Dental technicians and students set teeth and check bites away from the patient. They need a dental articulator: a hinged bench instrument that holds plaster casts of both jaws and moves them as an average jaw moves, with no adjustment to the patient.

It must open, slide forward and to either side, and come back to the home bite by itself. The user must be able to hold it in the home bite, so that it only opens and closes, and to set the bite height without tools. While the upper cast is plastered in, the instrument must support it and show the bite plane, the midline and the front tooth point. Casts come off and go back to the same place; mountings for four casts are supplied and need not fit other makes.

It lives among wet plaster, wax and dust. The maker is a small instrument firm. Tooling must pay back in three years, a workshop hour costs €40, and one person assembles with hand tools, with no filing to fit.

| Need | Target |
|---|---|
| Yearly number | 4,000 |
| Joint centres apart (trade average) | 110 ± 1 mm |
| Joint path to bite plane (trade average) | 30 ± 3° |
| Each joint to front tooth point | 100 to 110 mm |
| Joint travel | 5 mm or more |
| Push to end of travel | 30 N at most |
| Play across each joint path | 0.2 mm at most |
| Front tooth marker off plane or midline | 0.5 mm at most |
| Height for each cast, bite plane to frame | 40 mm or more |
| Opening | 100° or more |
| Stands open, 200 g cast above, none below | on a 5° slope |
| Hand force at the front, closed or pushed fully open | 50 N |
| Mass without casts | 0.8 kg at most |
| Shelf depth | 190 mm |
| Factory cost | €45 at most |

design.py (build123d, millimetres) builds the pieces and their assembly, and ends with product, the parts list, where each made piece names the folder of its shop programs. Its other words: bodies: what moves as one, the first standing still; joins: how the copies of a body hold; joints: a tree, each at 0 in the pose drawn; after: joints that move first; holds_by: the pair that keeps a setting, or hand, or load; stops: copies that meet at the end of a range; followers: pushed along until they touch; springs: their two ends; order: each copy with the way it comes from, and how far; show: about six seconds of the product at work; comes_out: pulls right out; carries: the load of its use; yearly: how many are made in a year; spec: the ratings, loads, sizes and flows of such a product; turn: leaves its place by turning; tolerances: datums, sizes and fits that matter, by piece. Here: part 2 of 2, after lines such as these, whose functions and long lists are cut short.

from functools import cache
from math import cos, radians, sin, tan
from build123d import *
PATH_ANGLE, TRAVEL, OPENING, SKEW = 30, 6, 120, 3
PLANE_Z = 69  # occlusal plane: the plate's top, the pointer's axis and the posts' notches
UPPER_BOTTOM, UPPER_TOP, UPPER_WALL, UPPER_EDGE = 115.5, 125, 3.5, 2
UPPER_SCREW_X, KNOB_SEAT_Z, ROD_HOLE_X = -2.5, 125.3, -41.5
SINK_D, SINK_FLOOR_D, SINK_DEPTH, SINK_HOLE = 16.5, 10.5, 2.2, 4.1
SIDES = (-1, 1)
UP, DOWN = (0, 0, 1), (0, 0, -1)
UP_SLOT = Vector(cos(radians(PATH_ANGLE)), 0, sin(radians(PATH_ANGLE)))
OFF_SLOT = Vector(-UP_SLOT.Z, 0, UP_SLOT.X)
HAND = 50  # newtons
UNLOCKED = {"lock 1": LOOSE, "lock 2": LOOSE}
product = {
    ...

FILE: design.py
    "spec": {"size": [169, 137, 138], "grams": 685, "loads": [  # a hand on the nose, against the opening stop, and on a cast
        {"on": "Upper member-1", "newtons": HAND, "way": DOWN, "at": [ROD_HOLE_X - 6, 0, UPPER_TOP]},
        {"joint": "open", "newtons": HAND},
        {"on": "Occlusal plate-1", "newtons": HAND, "way": DOWN, "at": [-SINK_D / 2 - 2, 0, PLANE_Z]},
    ]},

    "order": [
        {"put": ["Base-1"]},
        {"put": ["Right post-1"], "from": [0, -1, 0], "travel": 20},
        {"put": ["Post screw-1"], "from": [0, -1, 0], "travel": 20},
        {"put": ["Crossbar-1"], "from": [0, 1, 0], "travel": 20},
        {"group": "upper", "steps": [
            {"put": ["Upper member-1"]},
            *[{"put": [f"{piece}-{k}"], "from": [0, s, 0], "travel": 35} for k, s in zip((1, 2), SIDES) for piece in ("Shaft", "Collar")],
        ]},
        {"put": ["@upper"], "from": [0, 1, 0], "travel": 25},
        {"put": ["Left post-1"], "from": [0, 1, 0], "travel": 35},
        {"put": ["Post screw-2"], "from": [0, 1, 0], "travel": 20},
        {"put": ["Shaft screw-1", "Shaft screw-2"], "from": [0, 0, 1], "travel": 15},
        *[{"put": [f"{piece}-1", f"{piece}-2"], "from": UP_SLOT, "travel": 35} for piece in ("Plunger", "Spring", "Spring plug")],
        {"put": ["Thumbscrew-1", "Thumbscrew-2"], "from": OFF_SLOT, "travel": 15},
        {"put": ["Incisal table-1"], "from": [0, 0, 1], "travel": 15},
        {"put": ["Table screw-1"], "from": [-1, 0, 0], "travel": 10},
        {"put": ["Mounting plate-1"], "path": [[0, 0, -10], [0, -80, 0]]},
        {"group": "occlusal table", "steps": [
            {"put": ["Column-1"]},
            {"put": ["Occlusal plate-1"], "from": [0, 0, 1], "travel": 10},
            {"put": ["Column screw-1"], "from": [0, 0, 1], "travel": 15},
        ]},
        {"put": ["@occlusal table"], "path": [[0, 0, 5], [-12, 0, 0], [0, -90, 0]]},
        *[step for k, s in zip((1, 2), SIDES) for step in (
            {"group": f"knob {k}", "steps": [{"put": [f"Knob stud-{k}"]}, {"put": [f"Plate knob-{k}"], "from": [0, 0, s], "travel": 10}]},
            {"put": [f"@knob {k}"], "from": [0, 0, s], "travel": 25})],
        {"put": ["Incisal pin-1"], "from": [0, 0, 1], "travel": 100},
        {"put": ["Thumbscrew-3"], "from": [-1, 0, 0], "travel": 15},
        {"group": "pointer", "steps": [{"put": ["Pointer-1"]}, {"put": ["Pointer knob-1"], "from": [-1, 0, 0], "travel": 10},
                                       {"put": ["Pointer ring-1"], "from": [1, 0, 0], "travel": 30}]},
        {"put": ["@pointer"], "from": [-1, 0, 0], "travel": 35},
    ],
    "show": [
        {"move": UNLOCKED, "seconds": 0.7},
        {"move": {"condyle.slide": TRAVEL}, "seconds": 0.8},
        {"move": {"condyle.slide": 0}, "seconds": 0.6},
        *[{"move": {"condyle.slide": slide, "condyle.turn": turn}, "seconds": 0.4} for s in SIDES for slide, turn in ((TRAVEL / 2, s * SKEW), (0, 0))],
        {"move": {"lock 1": 0, "lock 2": 0}, "seconds": 0.5},
        {"move": {"open": OPENING}, "seconds": 1.5},
        {"move": {"open": 0}, "seconds": 1.3},
    ],
}
